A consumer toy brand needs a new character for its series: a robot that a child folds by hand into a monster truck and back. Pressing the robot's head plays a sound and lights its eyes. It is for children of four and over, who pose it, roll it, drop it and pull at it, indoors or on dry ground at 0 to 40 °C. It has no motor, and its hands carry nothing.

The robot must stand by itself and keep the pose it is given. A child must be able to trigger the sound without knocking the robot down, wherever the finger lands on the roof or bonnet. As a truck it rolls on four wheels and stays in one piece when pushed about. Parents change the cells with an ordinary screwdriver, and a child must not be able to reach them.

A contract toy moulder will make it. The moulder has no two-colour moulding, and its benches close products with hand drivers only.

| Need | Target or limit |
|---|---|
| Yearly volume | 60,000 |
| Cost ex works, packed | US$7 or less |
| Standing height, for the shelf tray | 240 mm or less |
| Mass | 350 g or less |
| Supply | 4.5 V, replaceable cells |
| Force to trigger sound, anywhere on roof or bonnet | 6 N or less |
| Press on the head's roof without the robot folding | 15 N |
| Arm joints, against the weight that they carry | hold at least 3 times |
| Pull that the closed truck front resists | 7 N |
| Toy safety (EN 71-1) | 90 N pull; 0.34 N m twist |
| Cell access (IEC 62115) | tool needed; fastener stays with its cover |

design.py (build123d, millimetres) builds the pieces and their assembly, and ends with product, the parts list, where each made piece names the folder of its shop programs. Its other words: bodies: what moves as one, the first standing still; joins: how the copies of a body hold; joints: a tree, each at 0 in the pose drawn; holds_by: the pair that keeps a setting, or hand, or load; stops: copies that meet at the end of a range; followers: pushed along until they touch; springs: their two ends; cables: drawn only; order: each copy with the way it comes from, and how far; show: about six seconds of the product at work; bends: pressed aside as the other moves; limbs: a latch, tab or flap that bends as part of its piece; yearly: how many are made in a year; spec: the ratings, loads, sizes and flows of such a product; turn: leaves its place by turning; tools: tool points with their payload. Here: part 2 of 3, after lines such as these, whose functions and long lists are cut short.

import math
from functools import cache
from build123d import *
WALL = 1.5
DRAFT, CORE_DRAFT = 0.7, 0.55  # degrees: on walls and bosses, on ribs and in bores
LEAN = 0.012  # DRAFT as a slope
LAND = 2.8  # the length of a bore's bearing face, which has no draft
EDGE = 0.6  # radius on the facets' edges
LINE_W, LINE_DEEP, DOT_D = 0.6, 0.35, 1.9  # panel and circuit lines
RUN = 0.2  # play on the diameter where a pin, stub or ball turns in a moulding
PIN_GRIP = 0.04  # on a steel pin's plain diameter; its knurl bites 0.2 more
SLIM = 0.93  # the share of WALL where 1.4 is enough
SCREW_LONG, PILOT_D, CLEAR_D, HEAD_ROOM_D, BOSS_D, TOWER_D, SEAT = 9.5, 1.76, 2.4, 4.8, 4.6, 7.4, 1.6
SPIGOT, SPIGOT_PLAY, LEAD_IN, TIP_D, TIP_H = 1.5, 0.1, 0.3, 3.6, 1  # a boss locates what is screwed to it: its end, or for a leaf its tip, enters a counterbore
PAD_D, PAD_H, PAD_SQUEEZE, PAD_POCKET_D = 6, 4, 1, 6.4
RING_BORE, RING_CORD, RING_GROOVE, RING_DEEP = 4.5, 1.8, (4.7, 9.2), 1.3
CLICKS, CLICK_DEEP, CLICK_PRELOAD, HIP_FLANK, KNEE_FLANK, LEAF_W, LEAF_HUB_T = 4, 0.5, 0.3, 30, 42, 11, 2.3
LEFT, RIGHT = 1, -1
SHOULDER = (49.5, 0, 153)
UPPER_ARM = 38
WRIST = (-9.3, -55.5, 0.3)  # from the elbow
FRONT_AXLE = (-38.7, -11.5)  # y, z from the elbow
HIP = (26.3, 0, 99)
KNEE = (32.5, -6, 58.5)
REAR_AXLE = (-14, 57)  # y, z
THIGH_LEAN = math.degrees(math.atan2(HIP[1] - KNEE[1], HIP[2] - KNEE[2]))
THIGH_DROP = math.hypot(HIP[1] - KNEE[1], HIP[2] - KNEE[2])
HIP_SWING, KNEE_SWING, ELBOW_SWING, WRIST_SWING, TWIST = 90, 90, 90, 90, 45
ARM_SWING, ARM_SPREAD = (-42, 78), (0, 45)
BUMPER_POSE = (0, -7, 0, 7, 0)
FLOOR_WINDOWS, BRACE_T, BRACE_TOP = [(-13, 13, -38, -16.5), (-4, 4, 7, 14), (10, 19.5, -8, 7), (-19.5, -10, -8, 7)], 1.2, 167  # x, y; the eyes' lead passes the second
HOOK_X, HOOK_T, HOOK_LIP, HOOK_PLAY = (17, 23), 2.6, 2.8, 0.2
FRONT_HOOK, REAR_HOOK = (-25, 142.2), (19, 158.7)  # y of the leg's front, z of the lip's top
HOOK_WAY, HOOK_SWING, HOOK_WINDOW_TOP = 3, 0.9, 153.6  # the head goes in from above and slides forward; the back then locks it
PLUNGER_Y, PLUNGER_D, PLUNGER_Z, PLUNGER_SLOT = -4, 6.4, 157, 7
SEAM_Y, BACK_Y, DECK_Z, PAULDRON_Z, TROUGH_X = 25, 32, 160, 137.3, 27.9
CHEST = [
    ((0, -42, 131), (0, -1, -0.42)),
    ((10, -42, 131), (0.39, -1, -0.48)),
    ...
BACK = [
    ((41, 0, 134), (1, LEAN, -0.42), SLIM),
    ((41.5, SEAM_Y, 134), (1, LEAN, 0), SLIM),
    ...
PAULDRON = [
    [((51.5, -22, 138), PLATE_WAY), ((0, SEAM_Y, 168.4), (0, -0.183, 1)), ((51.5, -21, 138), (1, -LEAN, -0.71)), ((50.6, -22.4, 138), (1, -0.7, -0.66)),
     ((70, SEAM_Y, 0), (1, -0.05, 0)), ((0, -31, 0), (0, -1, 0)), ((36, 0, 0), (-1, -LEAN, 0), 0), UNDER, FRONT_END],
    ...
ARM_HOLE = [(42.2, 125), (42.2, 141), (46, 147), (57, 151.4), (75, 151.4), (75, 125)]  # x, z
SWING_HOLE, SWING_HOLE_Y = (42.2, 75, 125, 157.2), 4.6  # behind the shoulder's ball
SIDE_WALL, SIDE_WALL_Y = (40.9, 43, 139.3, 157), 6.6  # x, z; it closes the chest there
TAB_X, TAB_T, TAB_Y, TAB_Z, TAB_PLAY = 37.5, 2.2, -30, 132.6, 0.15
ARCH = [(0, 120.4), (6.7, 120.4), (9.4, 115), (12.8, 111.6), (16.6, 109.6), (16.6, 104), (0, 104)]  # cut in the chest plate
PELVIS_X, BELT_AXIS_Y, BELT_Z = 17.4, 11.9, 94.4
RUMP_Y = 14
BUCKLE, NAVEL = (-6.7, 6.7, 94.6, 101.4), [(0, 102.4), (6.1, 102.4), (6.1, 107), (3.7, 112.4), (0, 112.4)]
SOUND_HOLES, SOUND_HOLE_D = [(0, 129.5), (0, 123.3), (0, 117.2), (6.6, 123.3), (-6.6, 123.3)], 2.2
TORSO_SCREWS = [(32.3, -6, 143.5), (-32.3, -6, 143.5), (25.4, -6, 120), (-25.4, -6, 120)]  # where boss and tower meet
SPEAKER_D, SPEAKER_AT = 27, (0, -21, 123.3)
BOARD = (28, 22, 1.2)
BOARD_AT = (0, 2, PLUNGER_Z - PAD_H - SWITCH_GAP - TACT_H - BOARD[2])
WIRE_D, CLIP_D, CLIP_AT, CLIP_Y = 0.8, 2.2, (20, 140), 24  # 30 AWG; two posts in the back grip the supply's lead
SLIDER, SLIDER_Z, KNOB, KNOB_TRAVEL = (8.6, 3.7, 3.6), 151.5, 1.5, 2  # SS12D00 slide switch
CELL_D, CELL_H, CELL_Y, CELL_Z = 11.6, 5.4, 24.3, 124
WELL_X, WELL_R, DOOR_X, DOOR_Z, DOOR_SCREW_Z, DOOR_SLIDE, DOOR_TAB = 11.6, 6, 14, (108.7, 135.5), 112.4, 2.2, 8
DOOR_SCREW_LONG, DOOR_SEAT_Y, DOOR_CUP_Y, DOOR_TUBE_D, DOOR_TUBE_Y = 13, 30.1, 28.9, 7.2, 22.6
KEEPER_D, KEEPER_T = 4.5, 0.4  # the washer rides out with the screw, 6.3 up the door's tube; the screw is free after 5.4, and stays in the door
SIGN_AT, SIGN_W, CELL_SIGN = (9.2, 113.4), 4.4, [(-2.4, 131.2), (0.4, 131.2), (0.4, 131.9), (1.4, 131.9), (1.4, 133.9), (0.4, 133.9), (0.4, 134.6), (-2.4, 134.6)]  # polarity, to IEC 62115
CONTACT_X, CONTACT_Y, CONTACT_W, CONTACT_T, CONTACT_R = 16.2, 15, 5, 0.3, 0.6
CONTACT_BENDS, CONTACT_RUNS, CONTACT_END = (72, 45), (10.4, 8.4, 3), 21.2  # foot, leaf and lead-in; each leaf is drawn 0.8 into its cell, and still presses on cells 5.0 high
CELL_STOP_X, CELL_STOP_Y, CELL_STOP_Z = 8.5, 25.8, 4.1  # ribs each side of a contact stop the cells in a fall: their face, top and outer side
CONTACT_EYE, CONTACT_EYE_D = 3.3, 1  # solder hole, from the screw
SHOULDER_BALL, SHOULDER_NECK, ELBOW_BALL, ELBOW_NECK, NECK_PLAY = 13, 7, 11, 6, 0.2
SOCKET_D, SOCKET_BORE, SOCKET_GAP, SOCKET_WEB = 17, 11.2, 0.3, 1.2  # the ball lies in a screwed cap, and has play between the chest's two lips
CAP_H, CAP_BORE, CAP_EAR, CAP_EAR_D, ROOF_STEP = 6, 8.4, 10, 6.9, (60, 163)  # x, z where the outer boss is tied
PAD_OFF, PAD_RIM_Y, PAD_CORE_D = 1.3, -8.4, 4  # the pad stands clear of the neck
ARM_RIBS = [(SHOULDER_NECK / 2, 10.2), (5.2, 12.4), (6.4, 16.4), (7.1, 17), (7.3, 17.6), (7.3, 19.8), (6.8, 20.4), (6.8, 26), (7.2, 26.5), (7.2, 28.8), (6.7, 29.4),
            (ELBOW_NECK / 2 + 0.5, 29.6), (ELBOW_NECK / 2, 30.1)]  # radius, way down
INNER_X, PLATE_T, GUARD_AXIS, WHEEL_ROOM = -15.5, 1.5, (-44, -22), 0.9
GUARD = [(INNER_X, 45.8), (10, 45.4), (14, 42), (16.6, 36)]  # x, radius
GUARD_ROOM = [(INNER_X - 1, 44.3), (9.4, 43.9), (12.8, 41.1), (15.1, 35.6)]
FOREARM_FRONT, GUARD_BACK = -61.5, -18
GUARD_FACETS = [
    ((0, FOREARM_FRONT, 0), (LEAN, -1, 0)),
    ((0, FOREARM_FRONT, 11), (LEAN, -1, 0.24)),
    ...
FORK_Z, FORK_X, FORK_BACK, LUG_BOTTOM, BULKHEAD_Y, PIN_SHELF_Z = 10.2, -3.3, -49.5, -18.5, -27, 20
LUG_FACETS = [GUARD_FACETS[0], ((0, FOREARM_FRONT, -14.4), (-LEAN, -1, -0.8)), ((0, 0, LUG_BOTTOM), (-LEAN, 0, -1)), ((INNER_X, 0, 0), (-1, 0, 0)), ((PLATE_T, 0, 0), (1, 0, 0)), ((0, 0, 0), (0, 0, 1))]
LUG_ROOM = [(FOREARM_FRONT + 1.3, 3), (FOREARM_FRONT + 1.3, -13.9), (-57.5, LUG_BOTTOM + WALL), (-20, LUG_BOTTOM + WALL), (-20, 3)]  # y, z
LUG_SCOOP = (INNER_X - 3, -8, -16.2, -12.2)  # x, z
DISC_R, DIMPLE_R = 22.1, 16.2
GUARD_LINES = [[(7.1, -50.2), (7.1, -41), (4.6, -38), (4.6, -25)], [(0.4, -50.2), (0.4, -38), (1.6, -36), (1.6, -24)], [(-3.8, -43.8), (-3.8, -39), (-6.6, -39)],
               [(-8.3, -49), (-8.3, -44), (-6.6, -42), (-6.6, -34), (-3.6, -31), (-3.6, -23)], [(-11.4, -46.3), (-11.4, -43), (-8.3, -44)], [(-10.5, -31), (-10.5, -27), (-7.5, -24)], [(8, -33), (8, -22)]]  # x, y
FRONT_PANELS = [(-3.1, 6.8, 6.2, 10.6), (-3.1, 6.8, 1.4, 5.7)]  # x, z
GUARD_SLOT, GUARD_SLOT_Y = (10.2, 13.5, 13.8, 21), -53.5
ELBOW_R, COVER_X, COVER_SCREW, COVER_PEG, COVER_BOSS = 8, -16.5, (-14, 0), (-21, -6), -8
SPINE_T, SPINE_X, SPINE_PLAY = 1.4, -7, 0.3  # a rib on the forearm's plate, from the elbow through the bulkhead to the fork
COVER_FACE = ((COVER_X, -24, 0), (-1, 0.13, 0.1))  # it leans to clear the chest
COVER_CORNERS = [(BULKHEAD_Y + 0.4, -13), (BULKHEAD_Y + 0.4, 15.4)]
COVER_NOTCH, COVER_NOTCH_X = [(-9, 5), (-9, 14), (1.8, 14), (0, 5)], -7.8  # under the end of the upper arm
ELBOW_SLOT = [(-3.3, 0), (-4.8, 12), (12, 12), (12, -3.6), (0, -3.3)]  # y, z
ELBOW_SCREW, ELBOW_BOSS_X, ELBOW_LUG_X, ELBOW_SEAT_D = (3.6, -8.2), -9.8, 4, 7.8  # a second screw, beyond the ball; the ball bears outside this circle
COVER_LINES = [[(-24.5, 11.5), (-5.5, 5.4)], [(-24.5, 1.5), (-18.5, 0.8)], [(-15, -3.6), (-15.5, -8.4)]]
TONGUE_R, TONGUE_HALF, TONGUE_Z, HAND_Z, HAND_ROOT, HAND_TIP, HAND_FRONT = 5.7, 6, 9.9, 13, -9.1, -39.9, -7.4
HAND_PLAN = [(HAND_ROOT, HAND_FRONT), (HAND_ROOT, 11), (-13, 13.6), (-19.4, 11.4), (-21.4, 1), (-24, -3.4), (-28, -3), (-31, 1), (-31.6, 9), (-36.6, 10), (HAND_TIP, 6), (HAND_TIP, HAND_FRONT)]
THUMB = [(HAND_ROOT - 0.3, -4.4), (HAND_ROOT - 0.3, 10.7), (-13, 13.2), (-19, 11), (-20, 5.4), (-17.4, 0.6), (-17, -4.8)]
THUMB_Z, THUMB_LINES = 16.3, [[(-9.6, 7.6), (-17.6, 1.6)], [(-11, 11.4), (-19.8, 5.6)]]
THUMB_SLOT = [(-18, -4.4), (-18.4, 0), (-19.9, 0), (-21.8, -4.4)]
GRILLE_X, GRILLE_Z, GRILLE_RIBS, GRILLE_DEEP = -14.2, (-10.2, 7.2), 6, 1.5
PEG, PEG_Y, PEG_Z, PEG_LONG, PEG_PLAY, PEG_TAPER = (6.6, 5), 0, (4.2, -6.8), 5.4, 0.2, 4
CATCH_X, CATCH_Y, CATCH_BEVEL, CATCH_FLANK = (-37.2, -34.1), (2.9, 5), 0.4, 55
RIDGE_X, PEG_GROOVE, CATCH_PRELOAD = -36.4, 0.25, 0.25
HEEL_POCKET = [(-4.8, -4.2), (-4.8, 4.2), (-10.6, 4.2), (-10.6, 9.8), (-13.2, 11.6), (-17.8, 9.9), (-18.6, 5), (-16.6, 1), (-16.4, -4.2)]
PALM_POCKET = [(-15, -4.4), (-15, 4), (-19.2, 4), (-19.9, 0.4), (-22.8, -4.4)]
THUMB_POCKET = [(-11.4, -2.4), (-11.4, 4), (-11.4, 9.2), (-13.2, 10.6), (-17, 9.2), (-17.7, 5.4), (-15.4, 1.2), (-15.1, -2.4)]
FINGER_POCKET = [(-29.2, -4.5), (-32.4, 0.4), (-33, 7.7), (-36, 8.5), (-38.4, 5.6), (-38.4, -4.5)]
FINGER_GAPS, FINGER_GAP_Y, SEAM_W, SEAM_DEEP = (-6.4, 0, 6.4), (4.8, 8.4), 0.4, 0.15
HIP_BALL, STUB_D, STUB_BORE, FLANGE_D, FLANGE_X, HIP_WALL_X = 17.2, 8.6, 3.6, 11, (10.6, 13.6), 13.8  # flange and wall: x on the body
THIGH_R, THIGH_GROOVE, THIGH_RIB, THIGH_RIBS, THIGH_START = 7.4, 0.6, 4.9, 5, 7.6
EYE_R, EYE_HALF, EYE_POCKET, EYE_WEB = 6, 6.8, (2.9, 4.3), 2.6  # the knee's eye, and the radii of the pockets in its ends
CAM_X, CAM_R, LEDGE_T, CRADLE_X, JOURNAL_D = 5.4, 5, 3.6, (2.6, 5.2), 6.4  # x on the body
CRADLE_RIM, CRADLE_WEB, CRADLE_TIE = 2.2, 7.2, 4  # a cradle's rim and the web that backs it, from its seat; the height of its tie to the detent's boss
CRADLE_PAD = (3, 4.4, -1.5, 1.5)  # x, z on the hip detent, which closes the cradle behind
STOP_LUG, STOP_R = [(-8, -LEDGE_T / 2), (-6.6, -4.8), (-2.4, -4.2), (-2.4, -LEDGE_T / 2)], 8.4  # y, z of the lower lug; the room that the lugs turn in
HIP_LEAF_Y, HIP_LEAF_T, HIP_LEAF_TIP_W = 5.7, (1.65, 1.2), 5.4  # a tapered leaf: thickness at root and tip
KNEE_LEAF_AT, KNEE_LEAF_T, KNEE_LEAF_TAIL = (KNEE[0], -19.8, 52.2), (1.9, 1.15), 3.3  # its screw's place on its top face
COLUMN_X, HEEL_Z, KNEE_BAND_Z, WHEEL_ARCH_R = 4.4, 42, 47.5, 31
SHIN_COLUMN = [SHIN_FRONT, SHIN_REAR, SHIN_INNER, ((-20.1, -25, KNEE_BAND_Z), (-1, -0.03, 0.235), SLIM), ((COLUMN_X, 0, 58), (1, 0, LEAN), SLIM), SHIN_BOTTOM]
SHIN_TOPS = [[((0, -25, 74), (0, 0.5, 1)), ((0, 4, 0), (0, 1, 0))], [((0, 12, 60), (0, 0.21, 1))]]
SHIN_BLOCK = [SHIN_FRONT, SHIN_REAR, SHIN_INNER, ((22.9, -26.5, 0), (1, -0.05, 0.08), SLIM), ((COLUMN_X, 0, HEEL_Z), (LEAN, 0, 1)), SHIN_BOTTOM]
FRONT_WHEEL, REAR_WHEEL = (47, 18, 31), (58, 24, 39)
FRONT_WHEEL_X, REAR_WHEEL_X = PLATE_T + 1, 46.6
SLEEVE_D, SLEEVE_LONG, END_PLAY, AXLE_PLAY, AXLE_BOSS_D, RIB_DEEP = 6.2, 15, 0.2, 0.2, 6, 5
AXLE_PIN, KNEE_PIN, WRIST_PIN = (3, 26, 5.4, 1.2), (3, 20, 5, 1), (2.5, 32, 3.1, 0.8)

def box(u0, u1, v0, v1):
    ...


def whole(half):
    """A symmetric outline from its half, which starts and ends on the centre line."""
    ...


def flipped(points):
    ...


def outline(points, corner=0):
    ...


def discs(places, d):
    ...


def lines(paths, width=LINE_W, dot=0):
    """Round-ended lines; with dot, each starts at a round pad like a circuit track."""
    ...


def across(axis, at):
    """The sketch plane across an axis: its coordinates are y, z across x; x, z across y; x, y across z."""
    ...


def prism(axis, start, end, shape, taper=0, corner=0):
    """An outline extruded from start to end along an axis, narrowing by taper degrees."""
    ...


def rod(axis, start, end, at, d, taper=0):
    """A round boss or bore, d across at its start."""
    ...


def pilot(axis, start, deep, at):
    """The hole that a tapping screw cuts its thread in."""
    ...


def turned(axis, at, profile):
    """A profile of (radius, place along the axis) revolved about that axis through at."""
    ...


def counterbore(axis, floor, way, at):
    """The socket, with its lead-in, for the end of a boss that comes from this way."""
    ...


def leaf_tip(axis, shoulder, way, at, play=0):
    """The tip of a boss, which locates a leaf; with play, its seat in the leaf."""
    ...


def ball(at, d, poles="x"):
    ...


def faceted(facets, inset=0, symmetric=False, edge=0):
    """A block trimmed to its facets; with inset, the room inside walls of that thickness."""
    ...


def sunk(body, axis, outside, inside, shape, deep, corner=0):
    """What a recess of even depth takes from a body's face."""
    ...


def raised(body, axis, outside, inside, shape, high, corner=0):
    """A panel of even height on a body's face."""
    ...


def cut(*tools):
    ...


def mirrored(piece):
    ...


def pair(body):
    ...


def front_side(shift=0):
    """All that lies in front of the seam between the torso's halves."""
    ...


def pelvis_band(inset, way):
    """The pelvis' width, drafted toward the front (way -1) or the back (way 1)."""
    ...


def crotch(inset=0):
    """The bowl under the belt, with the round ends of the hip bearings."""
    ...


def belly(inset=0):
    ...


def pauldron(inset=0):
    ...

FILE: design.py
@cache
def front_body(inset=0):
    with BuildPart() as arch:
        with BuildSketch():
            add(outline(whole(ARCH)))
            if inset:
                offset(amount=inset, kind=Kind.INTERSECTION)
        extrude(amount=1)
    with BuildPart() as body:
        add(faceted(CHEST, inset, symmetric=True, edge=0 if inset else EDGE))
        cut(prism("y", -22 + inset, -46, arch.faces().sort_by(Axis.Z)[0], -2))
        add([belly(inset), crotch(inset), *pair(pauldron(inset))])
    return body.part


@cache
def rear_body(inset=0):
    with BuildPart() as rump:
        add(faceted([((0, RUMP_Y, BELT_Z), (0, 1, -0.25)), ((PELVIS_X, RUMP_Y - 2.5, BELT_Z), (1, 1, -0.25)), ((0, 0, 116), (0, 0, 1)), ((0, 0, 80), (0, 0, -1))], inset, symmetric=True))
        add(pelvis_band(inset, 1), mode=Mode.INTERSECT)
    with BuildPart() as body:
        add([faceted(BACK, inset, symmetric=True), rump.part, crotch(inset)])
    return body.part


def arm_holes():
    """The openings under the shoulders, from the front wall to the back."""
    with BuildPart() as hole:
        add(prism("y", -30, SEAM_Y + 6, ARM_HOLE, -DRAFT))
        add(faceted(PAULDRON[0][:1], WALL), mode=Mode.INTERSECT)
    return pair(hole.part)


def swing_holes():
    """They let the arms swing back."""
    return pair(prism("y", SWING_HOLE_Y, SEAM_Y + 6, box(*SWING_HOLE), -CORE_DRAFT))


FAN = ARM_SPREAD[1] / 2
CAP_EARS, CAP_BOSS_Y = [(CAP_EAR, 0), (-CAP_EAR, 0)], SOCKET_GAP / 2 + SPIGOT
SHOULDER_PAD = (0, PAD_SQUEEZE - SHOULDER_BALL / 2 - PAD_H, PAD_OFF)  # its seat


def socket_at(side):
    """A shoulder's socket is symmetric about the middle of the arm's spread."""
    return Pos(side * SHOULDER[0], *SHOULDER[1:]) * Rot(0, -side * FAN, 0)


def neck_fan(start, end):
    """The room in which the arm's neck spreads and swings."""
    half, turn = SHOULDER_NECK / 2 + NECK_PLAY, math.radians(FAN)
    side = [(half * math.cos(turn) + s * math.sin(turn), half * math.sin(turn) - s * math.cos(turn)) for s in (0, 14)]
    return prism("y", start, end, side + flipped(side)[::-1], CORE_DRAFT)


def shoulder_socket(end):
    """The chest's half: two lips, the cap's bosses and a cored post for the friction pad, on webs that run to the pauldron's walls."""
    top, half, (_, seat, pad_z) = -SOCKET_GAP / 2, SOCKET_WEB / 2, SHOULDER_PAD
    outer, inner = ((socket_at(LEFT) * Pos(x, 0, z)).position for x, z in CAP_EARS)
    ties = [lines([[(inner.X, inner.Z), (inner.X, PAULDRON_Z + 1.2)]], SOCKET_WEB), lines([[(outer.X, outer.Z), ROOF_STEP]], SOCKET_WEB)]
    with BuildPart() as socket:
        add(rod("y", top, end, (0, 0), SOCKET_D, -CORE_DRAFT))
        cut(rod("y", top, end, (0, 0), SOCKET_BORE, CORE_DRAFT), neck_fan(top, end), prism("y", top, end, box(-12, 12, 0, 12), CORE_DRAFT))
        add([prism("y", top, end, web, -CORE_DRAFT) for web in (box(-CAP_EAR, CAP_EAR, -half, half), box(-half, half, 0, 17.6))])
        cut(ball((0, 0, 0), SHOULDER_BALL + RUN, "y"), rod("y", 0, PAD_RIM_Y, (0, pad_z), PAD_POCKET_D + 1.4))
        add([rod("y", PAD_RIM_Y, end, (0, pad_z), PAD_POCKET_D + 2.2, -CORE_DRAFT), *(rod("y", CAP_BOSS_Y, end, at, BOSS_D, -CORE_DRAFT) for at in CAP_EARS)])
        add([prism("y", top, end, tie, -CORE_DRAFT).moved(socket_at(LEFT).inverse()) for tie in ties])
        cut(rod("y", 0, seat, (0, pad_z), PAD_POCKET_D), rod("y", seat, end, (0, pad_z), PAD_CORE_D, CORE_DRAFT), *(pilot("y", CAP_BOSS_Y, -14, at) for at in CAP_EARS))
    return socket.part.moved(socket_at(LEFT))


@cache
def make_shoulder_cap():
    """The rear half of a shoulder's socket. Its ears sit over two bosses, which keep its lips from spreading.."""
    low, seat = SOCKET_GAP / 2, CAP_BOSS_Y + SEAT
    with BuildPart() as cap:
        add(ball((0, 0, 0), SOCKET_D + 0.8, "y") & prism("y", low, CAP_H, box(-12, 12, -12, 12)))
        add(prism("y", low, seat, lines([CAP_EARS], CAP_EAR_D), 1))
        cut(ball((0, 0, 0), SHOULDER_BALL, "y"), rod("y", 0, CAP_H, (0, 0), CAP_BORE), neck_fan(CAP_H, 0))
        for at in CAP_EARS:
            cut(counterbore("y", CAP_BOSS_Y, -1, at), rod("y", low, seat, at, CLEAR_D), rod("y", seat, CAP_H, at, HEAD_ROOM_D, -1))
    return cap.part


def head_holes():
    """A window and a notch for each side's hooks, and the slot for the plunger and the eyes' lead."""
    (inner, outer), (front_y, front_z), through = HOOK_X, FRONT_HOOK, (DECK_Z - 2, DECK_Z + 1)
    window = prism("y", front_y - HOOK_SWING, -14, box(inner - 0.3, outer + 0.3, front_z, HOOK_WINDOW_TOP), -DRAFT)
    notch = prism("y", REAR_HOOK[0] - HOOK_PLAY, SEAM_Y + 2, box(inner - HOOK_PLAY, outer + HOOK_PLAY, *through), -DRAFT)
    slot = prism("y", PLUNGER_Y, SEAM_Y + 2, box(-PLUNGER_SLOT / 2, PLUNGER_SLOT / 2, *through), -DRAFT)
    return [*pair(window), *pair(notch), slot, rod("z", *through, (0, PLUNGER_Y), PLUNGER_SLOT)]


def board_rails():
    """Two channels hung from the deck, into which the board slides from behind."""
    (wide, long, thick), (_, y, z) = BOARD, BOARD_AT
    with BuildPart() as rail:
        add(prism("y", y + long / 2, -30, box(wide / 2 - 1.1, wide / 2 + 1.2, z - 1.2, z + thick + 1.3), -CORE_DRAFT))
        add(prism("y", y + long / 2, -30, box(wide / 2 + 0.1, wide / 2 + 1.2, z, DECK_Z - 1), -CORE_DRAFT))
        cut(prism("y", y - long / 2 - 0.1, y + long / 2, box(0, wide / 2 + 0.1, z, z + thick + 0.1), -CORE_DRAFT))
    return pair(rail.part)


def hip_room():
    """Where the thighs' lugs turn."""
    return pair(turned("x", HIP[1:], [(0, CRADLE_X[1]), (STOP_R, CRADLE_X[1] + 0.1), (STOP_R, FLANGE_X[0] + 0.15), (0, FLANGE_X[0] + 0.3)]))


def hip_stop():
    """The ledge that stops both thighs, and a cradle for the end of each stub."""
    y, z, r, face = HIP[1], HIP[2], (JOURNAL_D + RUN) / 2, CRADLE_X[1] - 0.1
    with BuildPart() as cradle:
        add(prism("y", y + 2.5, -14, box(CRADLE_X[0], face, z - r - CRADLE_RIM, z + r + CRADLE_RIM), -CORE_DRAFT))
        add(prism("y", y + 2.5, -30, box(face - WALL, face, z - r - CRADLE_WEB, z + r + CRADLE_WEB), -CORE_DRAFT))
        add(prism("y", y, -14, box(0.5, face - WALL, z - CRADLE_TIE / 2, z + CRADLE_TIE / 2), -CORE_DRAFT))
        cut(rod("x", 0, CAM_X, (y, z), 2 * r), prism("x", 0, CAM_X, [(y, z - r), (y + 3, z - r - 0.4), (y + 3, z + r + 0.4), (y, z + r)]))
    return [prism("y", y - CAM_R - 0.2, -14, box(-HIP_WALL_X - 1, HIP_WALL_X + 1, z - LEDGE_T / 2 + 0.03, z + LEDGE_T / 2 - 0.03), -CORE_DRAFT), *pair(cradle.part)]


def hip_seats():
    """The split bearings of the thighs' stubs, with room for their flanges."""
    return pair(turned("x", HIP[1:], [(0, FLANGE_X[0] - 0.5), (FLANGE_D / 2 + 0.3, FLANGE_X[0] - 0.5), (FLANGE_D / 2 + 0.3, HIP_WALL_X - 0.1), (STUB_D / 2 + 0.25, HIP_WALL_X),
                                      ((STUB_D + RUN) / 2, HIP_WALL_X + 0.15), ((STUB_D + RUN) / 2, 20), (0, 20)]))


def hip_pad(way):
    return prism("y", 0, way * 30, box(HIP_WALL_X, PELVIS_X - 1, BELT_Z + 1, HIP[2] + 6.5), -DRAFT)


@cache
def make_torso_front():
    sx, sy, sz = SPEAKER_AT
    with BuildPart() as inside:
        # Ring seat of the speaker
        add(rod("y", sy + 2, -45, (sx, sz), SPEAKER_D + 2.3, -CORE_DRAFT))
        cut(rod("y", sy, -46, (sx, sz), SPEAKER_D - 1.2, CORE_DRAFT), rod("y", sy + 3, sy, (sx, sz), SPEAKER_D + 0.3))
        add(pair(shoulder_socket(-36)) + board_rails())
        # Ledges over the head's front hooks
        add(pair(prism("y", FRONT_HOOK[0] - HOOK_SWING, -32, box(HOOK_X[0] - 0.3, HOOK_X[1] + 0.3, FRONT_HOOK[1], FRONT_HOOK[1] + 5))))
        for x, y, z in TORSO_SCREWS:
            add(rod("y", y, -42, (x, z), BOSS_D, -CORE_DRAFT))
        add([rod("y", HIP_LEAF_Y, -14, (0, HIP[2]), BOSS_D, -CORE_DRAFT), leaf_tip("y", HIP_LEAF_Y, 1, (0, HIP[2]))])  # carries the hip detent
        add(hip_stop() + pair(hip_pad(-1)))
        cut(prism("y", -60, -2, box(-80, 80, 70, 190)) - front_body(WALL / 2))
    with BuildPart() as front:
        add(front_body())
        add(raised(belly(), "y", -40, -9, box(*BUCKLE), 0.8))
        cut(sunk(belly(), "y", -40, -20, whole(NAVEL), 0.4))
        add(pair(prism("y", TAB_Y, -4, box(TAB_X - TAB_T / 2, TAB_X + TAB_T / 2, TAB_Z, PAULDRON_Z + 1.2), -CORE_DRAFT)))
        cut(front_body(SLIM * WALL), *head_holes(), *arm_holes())
        cut(*swing_holes(), *hip_room())
        add(front_side(), mode=Mode.INTERSECT)
        add(inside.part)
        cut(*hip_seats(), pilot("y", HIP_LEAF_Y + TIP_H, -15, (0, HIP[2])))
        for x, y, z in TORSO_SCREWS:
            cut(pilot("y", y, -15, (x, z)))
        cut(prism("y", -50, -26, discs(SOUND_HOLES, SOUND_HOLE_D)))
    return front.part


def battery_well(grow=0):
    """The trough that the cells lie in, open to the back; with grow, the wall round it."""
    r, slope = WELL_R + grow, 0.02
    with BuildPart() as well:
        with BuildSketch(across("x", 0)):
            with BuildLine():
                floor = ThreePointArc((CELL_Y, CELL_Z - r), (CELL_Y - r, CELL_Z), (CELL_Y, CELL_Z + r))
                Polyline(floor @ 1, (CELL_Y + 10, CELL_Z + r + 10 * slope), (CELL_Y + 10, CELL_Z - r - 10 * slope), floor @ 0)
            make_face()
        extrude(amount=20, both=True)
        for side in (1, -1):
            split(bisect_by=Plane((side * (WELL_X + grow), CELL_Y, 0), z_dir=(side, -slope, 0)), keep=Keep.BOTTOM)
    return well.part


def screw_towers():
    """x, z, the face that it clamps and its screw's seat along y, for the five towers that close the torso."""
    return [(x, z, y, y + SEAT) for x, y, z in [*TORSO_SCREWS, (0, HIP_LEAF_Y + LEAF_HUB_T, HIP[2])]]


def door_recess(grow=0):
    return prism("y", BACK_Y + 2, BACK_Y - WALL - grow, box(-DOOR_X - 0.2 - grow, DOOR_X + 0.2 + grow, 100, DOOR_Z[1] + 0.2 + grow), corner=1.5)


def door_pocket(grow=0):
    """Where the tube of the door's screw lies, and slides out downward."""
    half = DOOR_TUBE_D / 2 + 0.3 + grow
    return prism("y", DOOR_TUBE_Y - grow, BACK_Y, box(-half, half, 100, DOOR_SCREW_Z + half), -DRAFT, corner=half - 0.1)


def polarity():
    """Plus, minus and the outline of a cell at each end of the trough."""
    (x, z), half = SIGN_AT, SIGN_W / 2
    cells = [[(side * x + u, v) for u, v in CELL_SIGN + CELL_SIGN[:1]] for side in (LEFT, RIGHT)]
    signs = [[(side * x - half, z), (side * x + half, z)] for side in (LEFT, RIGHT)] + [[(-x, z - half), (-x, z + half)]]
    return [prism("y", BACK_Y, BACK_Y - WALL - 0.3, lines(paths, width)) for paths, width in ((cells, 0.5), (signs, 1))]


def door_catch():
    """The window under the lip that the door's tab slides into."""
    return prism("y", BACK_Y - 4, BACK_Y - WALL + 0.15, box(-DOOR_TAB / 2 - 0.3, DOOR_TAB / 2 + 0.3, DOOR_Z[1] - WALL - DOOR_SLIDE - 0.1, DOOR_Z[1] + DOOR_SLIDE + 0.4))


def contact_windows():
    return pair(prism("y", 14, CELL_STOP_Y, box(1.5 * CELL_H - 0.5, WELL_X + 0.3, CELL_Z - CONTACT_W / 2 - 0.5, CELL_Z + CONTACT_W / 2 + 0.5), DRAFT))


def cell_stops():
    """A block at each end of the trough, which the contact's window parts into two ribs."""
    return pair(prism("y", CELL_Y - WELL_R, CELL_STOP_Y, box(CELL_STOP_X, WELL_X + WALL / 2, CELL_Z - CELL_STOP_Z, CELL_Z + CELL_STOP_Z), DRAFT))


@cache
def make_torso_rear():
    (wide, long, thick), (_, board_y, board_z), wall_y = BOARD, BOARD_AT, BACK_Y - WALL / 2
    door_boss = DOOR_SEAT_Y - DOOR_SCREW_LONG - 2
    with BuildPart() as inside:
        add([battery_well(WALL), door_recess(WALL), door_pocket(WALL)])
        for x, y, z in TORSO_SCREWS:
            add(rod("y", y - SPIGOT, wall_y, (x, z), TOWER_D - 0.2, -CORE_DRAFT))
        add([rod("y", HIP_LEAF_Y + LEAF_HUB_T + 0.4, wall_y, (0, HIP[2]), TOWER_D, -DRAFT), rod("y", HIP_LEAF_Y + LEAF_HUB_T, HIP_LEAF_Y + 3, (0, HIP[2]), BOSS_D)])
        add(pair(hip_pad(1)))
        # Bosses for the contacts and the door
        add(pair(rod("y", CONTACT_Y, wall_y, (CONTACT_X, CELL_Z), BOSS_D, -DRAFT)))
        add([rod("y", door_boss, DOOR_TUBE_Y, (0, DOOR_SCREW_Z), BOSS_D, -DRAFT), prism("y", door_boss, DOOR_TUBE_Y, box(-1.5, 1.5, 109, DOOR_SCREW_Z), -DRAFT)])
        # Ribs that keep the board in its rails, and the posts that grip the supply's lead
        add(pair(prism("y", board_y + long / 2 + 0.15, wall_y, box(wide / 2 - 1.6, wide / 2 - 0.5, board_z - 1.5, board_z + thick + 1.5), -CORE_DRAFT)))
        add([rod("y", CLIP_Y, wall_y, (CLIP_AT[0], CLIP_AT[1] + way * (WIRE_D + CLIP_D / 2)), CLIP_D, -CORE_DRAFT) for way in (1, -1)])
        # Pocket of the slide switch
        pocket = [box(-SLIDER[0] / 2 - w, SLIDER[0] / 2 + w, SLIDER_Z - SLIDER[1] / 2 - w, SLIDER_Z + SLIDER[1] / 2 + w) for w in (1.3, 0.1)]
        add(prism("y", BACK_Y - WALL - 3, wall_y, pocket[0]))
        cut(prism("y", BACK_Y - WALL - 4, BACK_Y - WALL, pocket[1]))
        cut(prism("y", 2, 50, box(-80, 80, 70, 190)) - rear_body(WALL / 2))
    with BuildPart() as rear:
        add(rear_body())
        cut(front_side())
        # Flat lids close the shoulders
        add(pair(extrude(section(pauldron(), across("y", SEAM_Y), mode=Mode.PRIVATE), WALL, dir=(0, 1, 0), mode=Mode.PRIVATE)))
        cut(rear_body(WALL), *arm_holes())
        cut(*hip_room())
        add(inside.part)
        add(pair(prism("y", SIDE_WALL_Y, SEAM_Y + 1, box(*SIDE_WALL), -CORE_DRAFT)))
        cut(*swing_holes())
        # Fingers that close the deck behind the head's hooks and behind the eyes' lead
        level, behind = (DECK_Z + 0.25 - WALL, DECK_Z + 0.15), REAR_HOOK[0] + HOOK_T + HOOK_PLAY
        add([*pair(prism("y", SEAM_Y + 0.5, behind, box(*HOOK_X, *level), CORE_DRAFT)), prism("y", SEAM_Y + 0.5, FLOOR_WINDOWS[1][3], box(-PLUNGER_SLOT / 2, PLUNGER_SLOT / 2, *level), CORE_DRAFT)])
        cut(*hip_seats(), battery_well(), door_recess(), door_pocket(), door_catch())
        add(cell_stops())
        cut(*contact_windows())
        cut(*polarity(), *(counterbore("y", y, -1, (x, z)) for x, y, z in TORSO_SCREWS))
        for x, z, foot, seat in screw_towers():
            cut(rod("y", seat, BACK_Y + 1, (x, z), HEAD_ROOM_D, -CORE_DRAFT), rod("y", foot - 1, seat, (x, z), CLEAR_D))
        cut(*pair(pilot("y", CONTACT_Y, 11, (CONTACT_X, CELL_Z))), pilot("y", DOOR_TUBE_Y, door_boss + 1.3 - DOOR_TUBE_Y, (0, DOOR_SCREW_Z)))
        cut(rod("y", DOOR_TUBE_Y, DOOR_TUBE_Y - KEEPER_T, (0, DOOR_SCREW_Z), KEEPER_D + 0.2))  # centres the washer
        cut(prism("y", BACK_Y - 3, BACK_Y + 1, box(-(KNOB + KNOB_TRAVEL) / 2 - 0.3, (KNOB + KNOB_TRAVEL) / 2 + 0.3, SLIDER_Z - KNOB / 2 - 0.3, SLIDER_Z + KNOB / 2 + 0.3)))
    return rear.part


@cache
def make_battery_door():
    with BuildPart() as door:
        add(prism("y", BACK_Y - WALL, BACK_Y, box(-DOOR_X, DOOR_X, *DOOR_Z), corner=1.4))
        add(prism("y", BACK_Y - WALL, BACK_Y - WALL - 1.4, box(-DOOR_TAB / 2, DOOR_TAB / 2, DOOR_Z[1] - WALL, DOOR_Z[1] + DOOR_SLIDE - 0.2)))
        add(rod("y", BACK_Y - WALL, DOOR_TUBE_Y, (0, DOOR_SCREW_Z), DOOR_TUBE_D, CORE_DRAFT))
        cut(rod("y", DOOR_CUP_Y, DOOR_TUBE_Y, (0, DOOR_SCREW_Z), KEEPER_D + 0.3, -CORE_DRAFT))
        cut(rod("y", DOOR_CUP_Y, BACK_Y, (0, DOOR_SCREW_Z), CLEAR_D), rod("y", DOOR_SEAT_Y, BACK_Y, (0, DOOR_SCREW_Z), HEAD_ROOM_D - 0.2))
        cut(prism("y", BACK_Y - 0.4, BACK_Y + 1, lines([[(-5, z), (5, z)] for z in (126, 128.5, 131)], 1.2)))  # thumb grip
    return door.part


@cache
def make_contact():
    """A battery contact: a screwed foot with a solder hole, a leaf and its lead-in. The origin is under the screw."""
    with BuildPart() as contact:
        with BuildSketch():
            with BuildLine() as middle:
                run = Line((CONTACT_END - CONTACT_X, -CONTACT_T / 2), (CONTACT_END - CONTACT_X - CONTACT_RUNS[0], -CONTACT_T / 2))
                for bend, length in zip(CONTACT_BENDS, CONTACT_RUNS[1:]):
                    arc = JernArc(run @ 1, run % 1, CONTACT_R + CONTACT_T / 2, -bend)
                    run = Line(arc @ 1, arc @ 1 + (arc % 1) * length)
            trace(middle.wire(), CONTACT_T)
        extrude(amount=CONTACT_W / 2, both=True)
        cut(rod("y", -1, 1, (0, 0), CLEAR_D), rod("y", -1, 1, (CONTACT_EYE, 0), CONTACT_EYE_D))
    return contact.part


def flanks(tip, half, long, flank):
    """A nose or notch that points to -y, as y, z."""
    wide = half + long * math.tan(math.radians(flank))
    return [(tip, -half), (tip + long, -wide), (tip + long, wide), (tip, half)]

@cache
def make_hip_detent():
    """A leaf across both hips."""
    tip, end, (root_t, tip_t) = FLANGE_D / 2 - CLICK_DEEP - HIP_LEAF_Y - CLICK_PRELOAD, FLANGE_X[1] - 0.2, HIP_LEAF_T
    with BuildPart() as detent:
        add(prism("z", -LEAF_W, LEAF_W, whole([(0, 0), (end, 0), (end, tip_t), (FLANGE_X[0], tip_t), (BOSS_D / 2 + 0.3, root_t), (BOSS_D / 2 - 0.3, LEAF_HUB_T), (0, LEAF_HUB_T)])))
        add(pair(prism("x", FLANGE_X[0] + 0.2, end - 0.2, flanks(tip, 0.3, 0.2 - tip, HIP_FLANK))))
        add(pair(prism("y", 0.2, (JOURNAL_D + RUN) / 2 - HIP_LEAF_Y, box(*CRADLE_PAD), DRAFT)))
        edge = [(BOSS_D / 2, LEAF_W / 2), (FLANGE_X[0], HIP_LEAF_TIP_W / 2), (end + 1, HIP_LEAF_TIP_W / 2)]
        add(prism("y", -3, 3, whole([(0, LEAF_W / 2), *edge, *((x, -z) for x, z in edge[::-1]), (0, -LEAF_W / 2)])), mode=Mode.INTERSECT)
        cut(rod("y", -1, 3, (0, 0), CLEAR_D), leaf_tip("y", 0, 1, (0, 0), SPIGOT_PLAY))
    return detent.part


@cache
def make_knee_detent():
    """A leaf under the thigh's eye, screwed to the shin, whose front wall keeps it square.."""
    reach, (root_t, tip_t) = KNEE[1] - KNEE_LEAF_AT[1], KNEE_LEAF_T
    tip = KNEE[2] - EYE_R + CLICK_DEEP + CLICK_PRELOAD - KNEE_LEAF_AT[2]
    side = [(-KNEE_LEAF_TAIL, 0), (reach + 1.4, 0), (reach + 1.4, -tip_t), (reach - 1.4, -tip_t), (BOSS_D / 2 + 0.3, -root_t), (BOSS_D / 2 - 0.3, -LEAF_HUB_T), (-KNEE_LEAF_TAIL, -LEAF_HUB_T)]
    with BuildPart() as detent:
        add(prism("x", -LEAF_W / 2, LEAF_W / 2, side))
        add(prism("x", 0.2 - LEAF_W / 2, LEAF_W / 2 - 0.2, [(reach + across_nose, -along) for along, across_nose in flanks(-tip, 0.3, tip + 0.2, KNEE_FLANK)]))
        cut(rod("z", 1, -3, (0, 0), CLEAR_D), leaf_tip("z", 0, -1, (0, 0), SPIGOT_PLAY))
    return detent.part


# Arms


def core_pocket(half, top, bottom, deep):
    """A round-bottomed pocket in the back of a ribbed limb, which lies down the z axis."""
    with BuildPart() as pocket:
        add(rod("z", -top + 1, -bottom - 1, (0, 0), 2 * deep))
        add(prism("z", -top + 1, -bottom - 1, box(-10, 10, 0, 10)))
        add(prism("y", 10, -10, box(-half - 0.2, half + 0.2, -bottom - 0.2, -top + 0.2), 1.2), mode=Mode.INTERSECT)
    return pocket.part


def upper_arm_cores():
    balls = [rod("y", 7, -3.4, (0, 0), 6.4, 1.5), rod("y", 6, -2.6, (0, -UPPER_ARM), 4.8, 1.5)]
    necks = [prism("y", 7, -0.6, lines([[(0, -a), (0, -b)]], 1.6), 1) for a, b in ((5.6, 9), (29.8, 33.2))]
    return [*balls, *necks, core_pocket(2.2, 11.4, 13.6, 2.4), core_pocket(4.1, 15, 20.4, 4.3), core_pocket(4.5, 22, 27.4, 4.7)]


@cache
def make_upper_arm():
    with BuildPart() as arm:
        add(turned("z", (0, 0), [(0, -3), (SHOULDER_NECK / 2, -3), *((r, -s) for r, s in ARM_RIBS), (ELBOW_NECK / 2, 2 - UPPER_ARM), (0, 2 - UPPER_ARM)]))
        add([ball((0, 0, 0), SHOULDER_BALL, "z"), ball((0, 0, -UPPER_ARM), ELBOW_BALL, "z")])
        cut(*upper_arm_cores())
    return arm.part


@cache
def mudguard(inset=0):
    profile = [(r + WALL - inset, x + WALL - inset if x > 0 else x) for x, r in GUARD_ROOM] if inset else [(r, x) for x, r in GUARD]
    with BuildPart() as guard:
        add(turned("x", GUARD_AXIS, [(0, profile[0][1]), *profile, (0, profile[-1][1])]))
        add(faceted(GUARD_FACETS, inset), mode=Mode.INTERSECT)
    return guard.part


def wheel_room(start=PLATE_T):
    return rod("x", start, 25, FRONT_AXLE, FRONT_WHEEL[0] + 2 * WHEEL_ROOM, -DRAFT)


def elbow_outline(corners, inset=0):
    """Straight edges from two corners to the round end about the elbow."""
    with BuildSketch() as shape:
        with BuildLine():
            low, high = corners
            turn = [math.atan2(z, y) + way * math.acos(ELBOW_R / math.hypot(y, z)) for (y, z), way in ((low, 1), (high, -1))]
            ends = [(ELBOW_R * math.cos(a), ELBOW_R * math.sin(a)) for a in turn]
            ThreePointArc(ends[0], (ELBOW_R, 0), ends[1])
            Polyline(ends[1], high, low, ends[0])
        make_face()
        if inset:
            offset(amount=-inset, kind=Kind.INTERSECTION)
    return shape.sketch


def elbow_slot():
    return prism("x", -ELBOW_NECK / 2 - NECK_PLAY - 0.1, ELBOW_NECK / 2 + NECK_PLAY + 0.1, ELBOW_SLOT)


def tab_groove(grow=0):
    """In the back of the mudguard, for the chest's tab; with grow, the wall round it."""
    swing = math.radians(BUMPER_POSE[1])
    x, y, z = TAB_X - SHOULDER[0], TAB_Y - UPPER_ARM * math.sin(swing) - TAB_PLAY, TAB_Z - SHOULDER[2] + UPPER_ARM * math.cos(swing) - TAB_PLAY
    half = TAB_T / 2 + TAB_PLAY
    if grow:
        return prism("x", 16, INNER_X, box(BULKHEAD_Y - 0.5, GUARD_BACK, z - grow - 0.3, 26), CORE_DRAFT)
    return prism("z", z, 26, box(x - half, x + half, y, GUARD_BACK + 1), -2)


def guard_slot():
    return prism("y", -66, GUARD_SLOT_Y, box(*GUARD_SLOT), 1, corner=1.4)


def wrist_bores():
    """The wrist pin's holes, from above and from below."""
    x, y, z = WRIST
    d, _, head_d, _ = WRIST_PIN
    r = (d - PIN_GRIP) / 2
    return turned("z", (x, y), [(0, 30), (head_d / 2 + 0.2, 30), (head_d / 2 + 0.05, PIN_SHELF_Z), (r, PIN_SHELF_Z), (r, z), (0, z)]), rod("z", -25, z, (x, y), 2 * r)


AXLE_GRIP = AXLE_PIN[1] - SLEEVE_LONG - 2 * END_PLAY


def axle_seat(mouth, at):
    """The bore that an axle pin is pressed into, along x, until its tip meets the floor."""
    r = (AXLE_PIN[0] - PIN_GRIP) / 2
    return turned("x", at, [(0, mouth), (r + LEAD_IN, mouth), (r, mouth - 0.4), (r, mouth - AXLE_GRIP), (0, mouth - AXLE_GRIP)])


@cache
def make_left_forearm():
    skin, (wy, wz), front, z = mudguard(), FRONT_AXLE, FOREARM_FRONT + 0.6, WRIST[2]
    bulkhead = prism("x", 16, INNER_X, box(BULKHEAD_Y - 1.9, BULKHEAD_Y + 0.2, -25, 26), CORE_DRAFT)
    with BuildPart() as webs:
        # Upper lug of the fork, pad under the pin's head, bulkhead and the floor of the slot; they run through to the skirt
        add(prism("x", 16, INNER_X, box(front, FORK_BACK + 0.8, z + FORK_Z - 0.3, z + FORK_Z + 1.7), CORE_DRAFT))
        add(prism("x", 16, WRIST[0] - 4, box(front, WRIST[1] + 3.2, PIN_SHELF_Z - 1.9, 26), CORE_DRAFT))
        add([bulkhead, tab_groove(1.3), prism("x", 16, GUARD_SLOT[0] - 1.2, box(front, GUARD_SLOT_Y + 1.3, z + FORK_Z + 1, 26), CORE_DRAFT)])
        add(mudguard(WALL / 2), mode=Mode.INTERSECT)
    with BuildPart() as lug:
        # Lower lug of the fork, boxed in
        add(faceted([*LUG_FACETS, ((0, BULKHEAD_Y - 0.8, 0), (0, 1, 0))]))
        cut(prism("x", INNER_X, 0, LUG_ROOM, CORE_DRAFT))
        add(bulkhead & faceted([*LUG_FACETS[:-1], ((0, 0, 12), (-LEAN, 0, 1))]))
        add(prism("x", PLATE_T / 2, INNER_X, box(front, FORK_BACK + 1, z - FORK_Z - 1.5, z - FORK_Z + 0.15), CORE_DRAFT))
    with BuildPart() as arm:
        add(skin)
        cut(sunk(skin, "z", 30, 14, lines(GUARD_LINES, dot=DOT_D), LINE_DEEP))
        for panel in FRONT_PANELS:
            add(raised(skin, "y", -66, -60, box(*panel), 0.35, corner=0.6))
        cut(mudguard(WALL))
        add(webs.part)
        cut(wheel_room(), guard_slot(), tab_groove())
        add(lug.part)
        # Mouth of the fork, and its back wall, which stops the hand
        cut(prism("y", FOREARM_FRONT - 1, FOREARM_FRONT + WALL + 0.4, box(INNER_X - 1, FORK_X, z - FORK_Z + 0.1, z + FORK_Z - 0.1)))
        cut(prism("y", FOREARM_FRONT - 1, FOREARM_FRONT + 3, box(*LUG_SCOOP), corner=1.8))
        ramp = [(INNER_X - 1, FORK_Z + 1.1), (INNER_X + 2.4, FORK_Z - 0.4)]  # leads the O-rings in
        cut(prism("y", FOREARM_FRONT + WALL + 0.3, FORK_BACK - 0.4, [(x, z + h) for x, h in ramp] + [(x, z - h) for x, h in ramp[::-1]]))
        add(prism("x", PLATE_T / 2, INNER_X, box(FORK_BACK - 0.15, FORK_BACK + 1.5, z - FORK_Z - 1.7, z + FORK_Z + 0.3), CORE_DRAFT))
        # Round backing of the wheel, with its rim, dimples and axle boss
        add(rod("x", 0, PLATE_T, FRONT_AXLE, 2 * DISC_R))
        rim = turned("x", FRONT_AXLE, [(DISC_R - 3, 0.2), (DISC_R - 2.6, -0.9), (DISC_R - 1.4, -0.9), (DISC_R - 1, 0.2)])
        add(split(rim, Plane.XY.offset(LUG_BOTTOM + 0.5), Keep.BOTTOM, mode=Mode.PRIVATE))
        cut(prism("x", -2, 0.5, discs([(wy + DIMPLE_R * math.sin(math.radians(a)), wz - DIMPLE_R * math.cos(math.radians(a))) for a in (-42, -14, 14, 42)], 3.6)))
        boss_end = FRONT_WHEEL_X + FRONT_WHEEL[1] - WALL - SLEEVE_LONG - END_PLAY
        add([rod("x", boss_end, PLATE_T / 2, FRONT_AXLE, AXLE_BOSS_D, -DRAFT), rod("x", boss_end - AXLE_GRIP - WALL, PLATE_T / 2, FRONT_AXLE, AXLE_BOSS_D, -DRAFT)])
        cut(axle_seat(boss_end, FRONT_AXLE))
        # Outer half of the elbow's socket, relieved at its pole, and joined to the two screws that take the pad's thrust
        add(prism("x", 0, PLATE_T, elbow_outline([(-24, -12.4), (-23, 4)])))
        add([ball((0, 0, 0), ELBOW_BALL + 2 * WALL + 0.8) & prism("x", PLATE_T / 2, 10, box(-10, 10, -10, 10)), rod("x", 0, ELBOW_LUG_X, ELBOW_SCREW, TOWER_D - 0.2, DRAFT)])
        add([prism("x", 1, SPINE_X, box(FORK_BACK + 1, -5.4, -SPINE_T / 2, SPINE_T / 2), CORE_DRAFT), prism("x", 1, 5.4, box(COVER_SCREW[0] + 1.8, -3, -0.7, 0.7), DRAFT)])
        cut(ball((0, 0, 0), ELBOW_BALL), ball((0, 0, 0), ELBOW_BALL + 0.5) & rod("x", 0, ELBOW_BALL, (0, 0), ELBOW_SEAT_D), elbow_slot())
        cut(rod("x", SEAT, 8, ELBOW_SCREW, HEAD_ROOM_D - 0.2, -DRAFT), rod("x", 0, SEAT, ELBOW_SCREW, CLEAR_D))
        add([rod("x", COVER_BOSS, PLATE_T / 2, COVER_SCREW, BOSS_D, -DRAFT), rod("x", -3, PLATE_T / 2, COVER_PEG, 2.4, -DRAFT)])
        cut(pilot("x", COVER_BOSS, PLATE_T - COVER_BOSS, COVER_SCREW), *wrist_bores())
    return arm.part


def make_right_forearm():
    return mirrored(make_left_forearm())


ELBOW_PAD_X = PAD_SQUEEZE - ELBOW_BALL / 2 - PAD_H  # its seat


def cover_body(inset=0):
    with BuildPart() as body:
        add(prism("x", -0.1, COVER_X - 3, elbow_outline(COVER_CORNERS, inset), 1.5))
        add(faceted([COVER_FACE], inset), mode=Mode.INTERSECT)
    return body.part


def cover_notch():
    return prism("x", 0, COVER_NOTCH_X, COVER_NOTCH, 1.5)


def spine_slot():
    """Where the forearm's rib passes the cover's front wall."""
    half = SPINE_T / 2 + SPINE_PLAY
    return prism("x", 0, SPINE_X - SPINE_PLAY, box(BULKHEAD_Y - 1, BULKHEAD_Y + 3, -half, half), DRAFT)


@cache
def make_left_elbow_cover():
    """The grey inner half of the elbow; it carries the pad that presses on the ball."""
    with BuildSketch() as marks:
        Circle(4.2)
        Circle(4.2 - LINE_W, mode=Mode.SUBTRACT)
        add(lines(COVER_LINES))
        SlotCenterToCenter(2.6, 1, rotation=30)
    with BuildPart() as inside:
        # The pad's pocket, whose rim keeps the ball in, with a rib to each screw; screw tower and socket for the peg
        rim = -ELBOW_NECK / 2 - NECK_PLAY - 0.3
        add([rod("x", rim, COVER_X, (0, 0), PAD_POCKET_D + 3, -CORE_DRAFT), rod("x", COVER_BOSS, COVER_X, COVER_SCREW, TOWER_D, -DRAFT), rod("x", 0, COVER_X, COVER_PEG, 4.8, -DRAFT)])
        add([prism("x", COVER_BOSS, COVER_X, box(COVER_SCREW[0], 0, -0.6, 0.6), -CORE_DRAFT), prism("x", rim, COVER_X, lines([[(0, 0), (0.68 * ELBOW_SCREW[0], 0.68 * ELBOW_SCREW[1])]], 1.2), -CORE_DRAFT)])
        cut(ball((0, 0, 0), ELBOW_BALL + RUN), rod("x", 0, ELBOW_PAD_X, (0, 0), PAD_POCKET_D, DRAFT), rod("x", ELBOW_PAD_X, COVER_X, (0, 0), PAD_CORE_D, DRAFT), rod("x", 0, COVER_X, COVER_PEG, 2.7, CORE_DRAFT))
        add(faceted([COVER_FACE], WALL / 2), mode=Mode.INTERSECT)
    with BuildPart() as cover:
        add(cover_body())
        fillet(cover.faces().sort_by(Axis.X)[0].edges(), 1)
        cut(sunk(cover_body(), "x", COVER_X - 3, -8, marks.sketch, LINE_DEEP))
        cut(cover_body(WALL), elbow_slot(), cover_notch(), spine_slot())
        add([inside.part, rod("x", 0, ELBOW_BOSS_X, ELBOW_SCREW, BOSS_D, DRAFT)])
        cut(pilot("x", 0, ELBOW_BOSS_X + 1.3, ELBOW_SCREW), rod("x", COVER_BOSS - SEAT, COVER_X - 1, COVER_SCREW, HEAD_ROOM_D, -DRAFT), rod("x", COVER_X, 0, COVER_SCREW, CLEAR_D))
    return cover.part


def make_right_elbow_cover():
    return mirrored(make_left_elbow_cover())


def hand_cores():
    """Pockets from below, in the fingers, the palm, the heel and the thumb."""
    with BuildPart() as heel:
        add(prism("z", -HAND_Z - 1, TONGUE_Z - WALL, HEEL_POCKET, CORE_DRAFT))
        add(prism("z", -HAND_Z - 1, -WALL, PALM_POCKET, DRAFT))
        add(prism("z", 0, THUMB_Z - 1.9, THUMB_POCKET, DRAFT))
    return [prism("z", -HAND_Z - 1, HAND_Z - WALL, FINGER_POCKET, CORE_DRAFT), heel.part]


def thumb_slot():
    return prism("z", HAND_Z + 0.1, 0, THUMB_SLOT, DRAFT, corner=0.5)


def hand_body():
    with BuildPart() as body:
        for way in (1, -1):
            add(prism("z", 0, way * HAND_Z, HAND_PLAN, DRAFT, corner=0.8))
    return body.part


PEG_AT_RIDGE = 2 * (HAND_TIP - (SHOULDER[0] + WRIST[0] + HAND_TIP)) - RIDGE_X  # where the other hand's ridge meets this hand's peg
GROOVE_Y = PEG_Y + PEG[0] / 2 - (HAND_TIP + 0.5 - PEG_AT_RIDGE) * math.tan(math.radians(PEG_TAPER)) - PEG_GROOVE


def vee(x, y, base):
    """The catch's ridge or groove, which points to -y."""
    half = 0.1 + (base - y) / math.tan(math.radians(CATCH_FLANK))
    return [(x - half, base), (x - 0.1, y), (x + 0.1, y), (x + half, base)]


def catch_leaf(socket_z):
    """It hangs from the roof of the fingers' pocket, behind the socket."""
    (near, far), (face, back) = CATCH_X, CATCH_Y
    section = [*vee(RIDGE_X, GROOVE_Y - CATCH_PRELOAD, face), (far, face), (far, back), (near + CATCH_BEVEL, back), (near, back - CATCH_BEVEL), (near, face + CATCH_BEVEL)]
    return prism("z", socket_z - PEG[1] / 2, HAND_Z - WALL + 0.2, section, -CORE_DRAFT)


def hand(peg_z, socket_z):
    (w, h), (low, high), r = PEG, GRILLE_Z, (WRIST_PIN[0] + RUN) / 2
    pitch = (high - low) / GRILLE_RIBS
    ribs = [(HAND_FRONT + y, low + pitch * (k + f)) for k in range(GRILLE_RIBS) for y, f in ((GRILLE_DEEP, 0.1), (0.35, 0.3), (0.1, 0.5), (0.35, 0.7), (GRILLE_DEEP, 0.9))]
    with BuildSketch() as tongue:
        with BuildLine():
            end = ThreePointArc((0, -TONGUE_R), (TONGUE_R, 0), (0, TONGUE_R))
            Polyline(end @ 1, (-4, TONGUE_HALF), (HAND_ROOT - 1, TONGUE_HALF), (HAND_ROOT - 1, -TONGUE_HALF), (-4, -TONGUE_HALF), end @ 0)
        make_face()
    with BuildPart() as hand:
        add(hand_body())
        for way in (1, -1):
            extrude(tongue.sketch, TONGUE_Z, dir=(0, 0, way), taper=DRAFT)
        # Thumb, with its joints
        add(prism("z", HAND_Z - 0.5, THUMB_Z, THUMB, 6, corner=1.6))
        cut(prism("z", THUMB_Z - 0.6, 25, lines(THUMB_LINES, 0.8)), thumb_slot())
        # Ribbed plate in its frame
        add(prism("y", HAND_FRONT + 1, HAND_FRONT - 0.5, box(HAND_TIP + 0.9, GRILLE_X + 1.6, low - 1.6, high + 1.6), corner=1.5))
        cut(prism("x", GRILLE_X, HAND_TIP - 1, [(HAND_FRONT - 2, low), (HAND_FRONT + GRILLE_DEEP, low), *ribs[1:-1], (HAND_FRONT + GRILLE_DEEP, high), (HAND_FRONT - 2, high)]))
        # Seam along heel and tongue
        heel_y, tongue_y, end_y = HAND_FRONT + SEAM_DEEP, SEAM_DEEP - TONGUE_HALF, SEAM_DEEP - TONGUE_R
        cut(prism("z", -SEAM_W / 2, SEAM_W / 2, [(GRILLE_X + 1.6, HAND_FRONT - 1), (GRILLE_X + 1.6, heel_y), (HAND_ROOT, heel_y), (HAND_ROOT, tongue_y), (-4, tongue_y), (0, end_y), (2, end_y), (2, HAND_FRONT - 1)]))
        # Gaps between the fingers
        cut(sunk(hand_body(), "x", HAND_TIP - 1, -35, lines([[(y, z) for y in FINGER_GAP_Y] for z in FINGER_GAPS], 0.8), 0.5))
        # Peg and socket that line the two hands up as the bumper
        add(prism("x", HAND_TIP + 0.5, HAND_TIP - PEG_LONG, box(PEG_Y - w / 2, PEG_Y + w / 2, peg_z - h / 2, peg_z + h / 2), PEG_TAPER, corner=1.5))
        fillet(hand.faces().sort_by(Axis.X)[0].edges(), 0.8)
        cut(prism("x", HAND_TIP - 1, HAND_TIP + 2.4, box(PEG_Y - w / 2, PEG_Y + w / 2 + PEG_PLAY, socket_z - h / 2 - PEG_PLAY, socket_z + h / 2 + PEG_PLAY), corner=0.6))
        # The eye, with a groove for an O-ring at each end
        for way in (1, -1):
            spigot, rim, floor, mouth = RING_GROOVE[0] / 2, RING_GROOVE[1] / 2, way * (TONGUE_Z - RING_DEEP), way * TONGUE_Z
            cut(turned("z", (0, 0), [(spigot, floor), (rim, floor), (rim + RING_DEEP * LEAN, mouth), (spigot - RING_DEEP * LEAN, mouth)]))
        cut(*hand_cores(), turned("z", (0, 0), [(0, -HAND_Z), (r + 0.12, -HAND_Z), (r, -LAND), (r, LAND), (r + 0.12, HAND_Z), (0, HAND_Z)]))
        # The lower peg has the groove, the lower socket the leaf
        if peg_z < socket_z:
            cut(prism("z", peg_z - h, peg_z + h, vee(PEG_AT_RIDGE, GROOVE_Y, PEG_Y + w / 2)))
        else:
            add(catch_leaf(socket_z))
    return hand.part


@cache
def make_left_hand():
    return hand(*PEG_Z)


@cache
def make_right_hand():
    return mirrored(hand(*PEG_Z[::-1]))


# Legs

THIGH_OUT = KNEE[0] - HIP[0]
THIGH_LONG = math.hypot(THIGH_OUT, THIGH_DROP)
THIGH_SPLAY = Rot(0, -math.degrees(math.atan2(THIGH_OUT, THIGH_DROP)), 0)


def thigh_cores():
    """Pockets in the thigh's back."""
    shaft = [core_pocket(4.6, 7.8, 14.6, 4.8), core_pocket(4.6, 16.2, 23, 4.8), core_pocket(4.6, 24.6, 31.4, 4.8), core_pocket(3.2, 32.6, THIGH_LONG - EYE_R, 3.4)]
    return [turned("y", (0, 0), [(0, -6), (3, -5.3), (5.3, -3), (6, 0), (6.2, 10), (0, 10)]), *(pocket.moved(THIGH_SPLAY) for pocket in shaft)]


def thigh_bores():
    """The core hole of the stub, and the bore of the knee's eye."""
    r, end = (KNEE_PIN[0] + RUN) / 2, THIGH_OUT + EYE_HALF
    eye = turned("x", (0, -THIGH_DROP), [(0, -10), (r + 0.19, -10), (r, end - LAND), (r, end - 0.4), (r + LEAD_IN, end), (0, end)])
    return rod("x", -25, -7.8, (0, 0), STUB_BORE + 0.3, CORE_DRAFT), eye


def notches(radius, flank, start, end, first, step):
    """Those of a click, from start to end along x, deeper by the draft toward the end; first is in degrees from the back, upward."""
    notch = prism("x", start, end, flanks(radius - CLICK_DEEP, 0.35, 1, flank), -CORE_DRAFT)
    return [notch.moved(Rot(THIGH_LEAN + first + step * k, 0, 0)) for k in range(CLICKS)]


@cache
def make_left_thigh():
    ribs = [(r, -THIGH_START - THIGH_RIB * k - s) for k in range(THIGH_RIBS) for r, s in ((THIGH_R - THIGH_GROOVE, 0), (THIGH_R - THIGH_GROOVE, 0.7), (THIGH_R, 1.3), (THIGH_R, THIGH_RIB - 0.6))]
    inner, outer, wall = FLANGE_X[0] - HIP[0], FLANGE_X[1] - HIP[0], PELVIS_X + 0.2 - HIP[0]
    with BuildPart() as thigh:
        add(turned("z", (0, 0), [(0, -3), (THIGH_R - THIGH_GROOVE, -3), *ribs[1:], (5.4, 6 - THIGH_LONG), (3.8, 2 - THIGH_LONG), (0, 2 - THIGH_LONG)]).moved(THIGH_SPLAY))
        add(ball((0, 0, 0), HIP_BALL))
        # Stub with its notched flange, stop lugs and journal
        cam, journal = CAM_X - HIP[0], CRADLE_X[0] + 0.1 - HIP[0]
        add(turned("x", (0, 0), [(0, journal), (JOURNAL_D / 2 - LEAD_IN, journal), (JOURNAL_D / 2, journal + LEAD_IN), (JOURNAL_D / 2, cam), (CAM_R - 0.06, cam), (CAM_R, inner), (FLANGE_D / 2, inner),
                                 (FLANGE_D / 2, outer - 0.1), (STUB_D / 2, outer), (STUB_D / 2, wall), (4.7, wall + 0.05), (6, wall + 3.4), (0, wall + 3.4)]))
        add([prism("x", inner, cam, lug, CORE_DRAFT).moved(Rot(THIGH_LEAN, 0, 0)) for lug in (STOP_LUG, [(-z, -y) for y, z in STOP_LUG])])
        cut(*notches(FLANGE_D / 2, HIP_FLANK, outer + 0.05, inner - 0.05, 0, -HIP_SWING / (CLICKS - 1)))
        # Eye of the knee, notched, and hollowed from each end
        ends, (hub, rim) = [(0, EYE_HALF), (EYE_R - 0.4, EYE_HALF), (EYE_R - 0.07, EYE_HALF - 0.3), (EYE_R, 0)], EYE_POCKET
        add(turned("x", (0, -THIGH_DROP), [(r, THIGH_OUT + x) for r, x in ends] + [(r, THIGH_OUT - x) for r, x in ends[-2::-1]]))
        for way in (1, -1):
            floor, mouth = THIGH_OUT + way * EYE_WEB / 2, THIGH_OUT + way * EYE_HALF
            cut(turned("x", (0, -THIGH_DROP), [(hub + 0.06, floor), (rim - 0.06, floor), (rim, mouth), (hub, mouth)]))
            cut(*(notch.moved(Pos(0, 0, -THIGH_DROP)) for notch in notches(EYE_R, KNEE_FLANK, THIGH_OUT, mouth, -90, KNEE_SWING / (CLICKS - 1))))
        cut(*thigh_cores(), *thigh_bores())
    return thigh.part


def make_right_thigh():
    return mirrored(make_left_thigh())


@cache
def shin_body(inset=0):
    with BuildPart() as body:
        add(faceted(SHIN_BLOCK, inset, edge=0 if inset else EDGE))
        cut(rod("x", 0, 30, REAR_AXLE, 2 * (WHEEL_ARCH_R + inset), -DRAFT))
        for top in SHIN_TOPS:
            add(faceted(SHIN_COLUMN + top, inset, edge=0 if inset else EDGE))
    return body.part
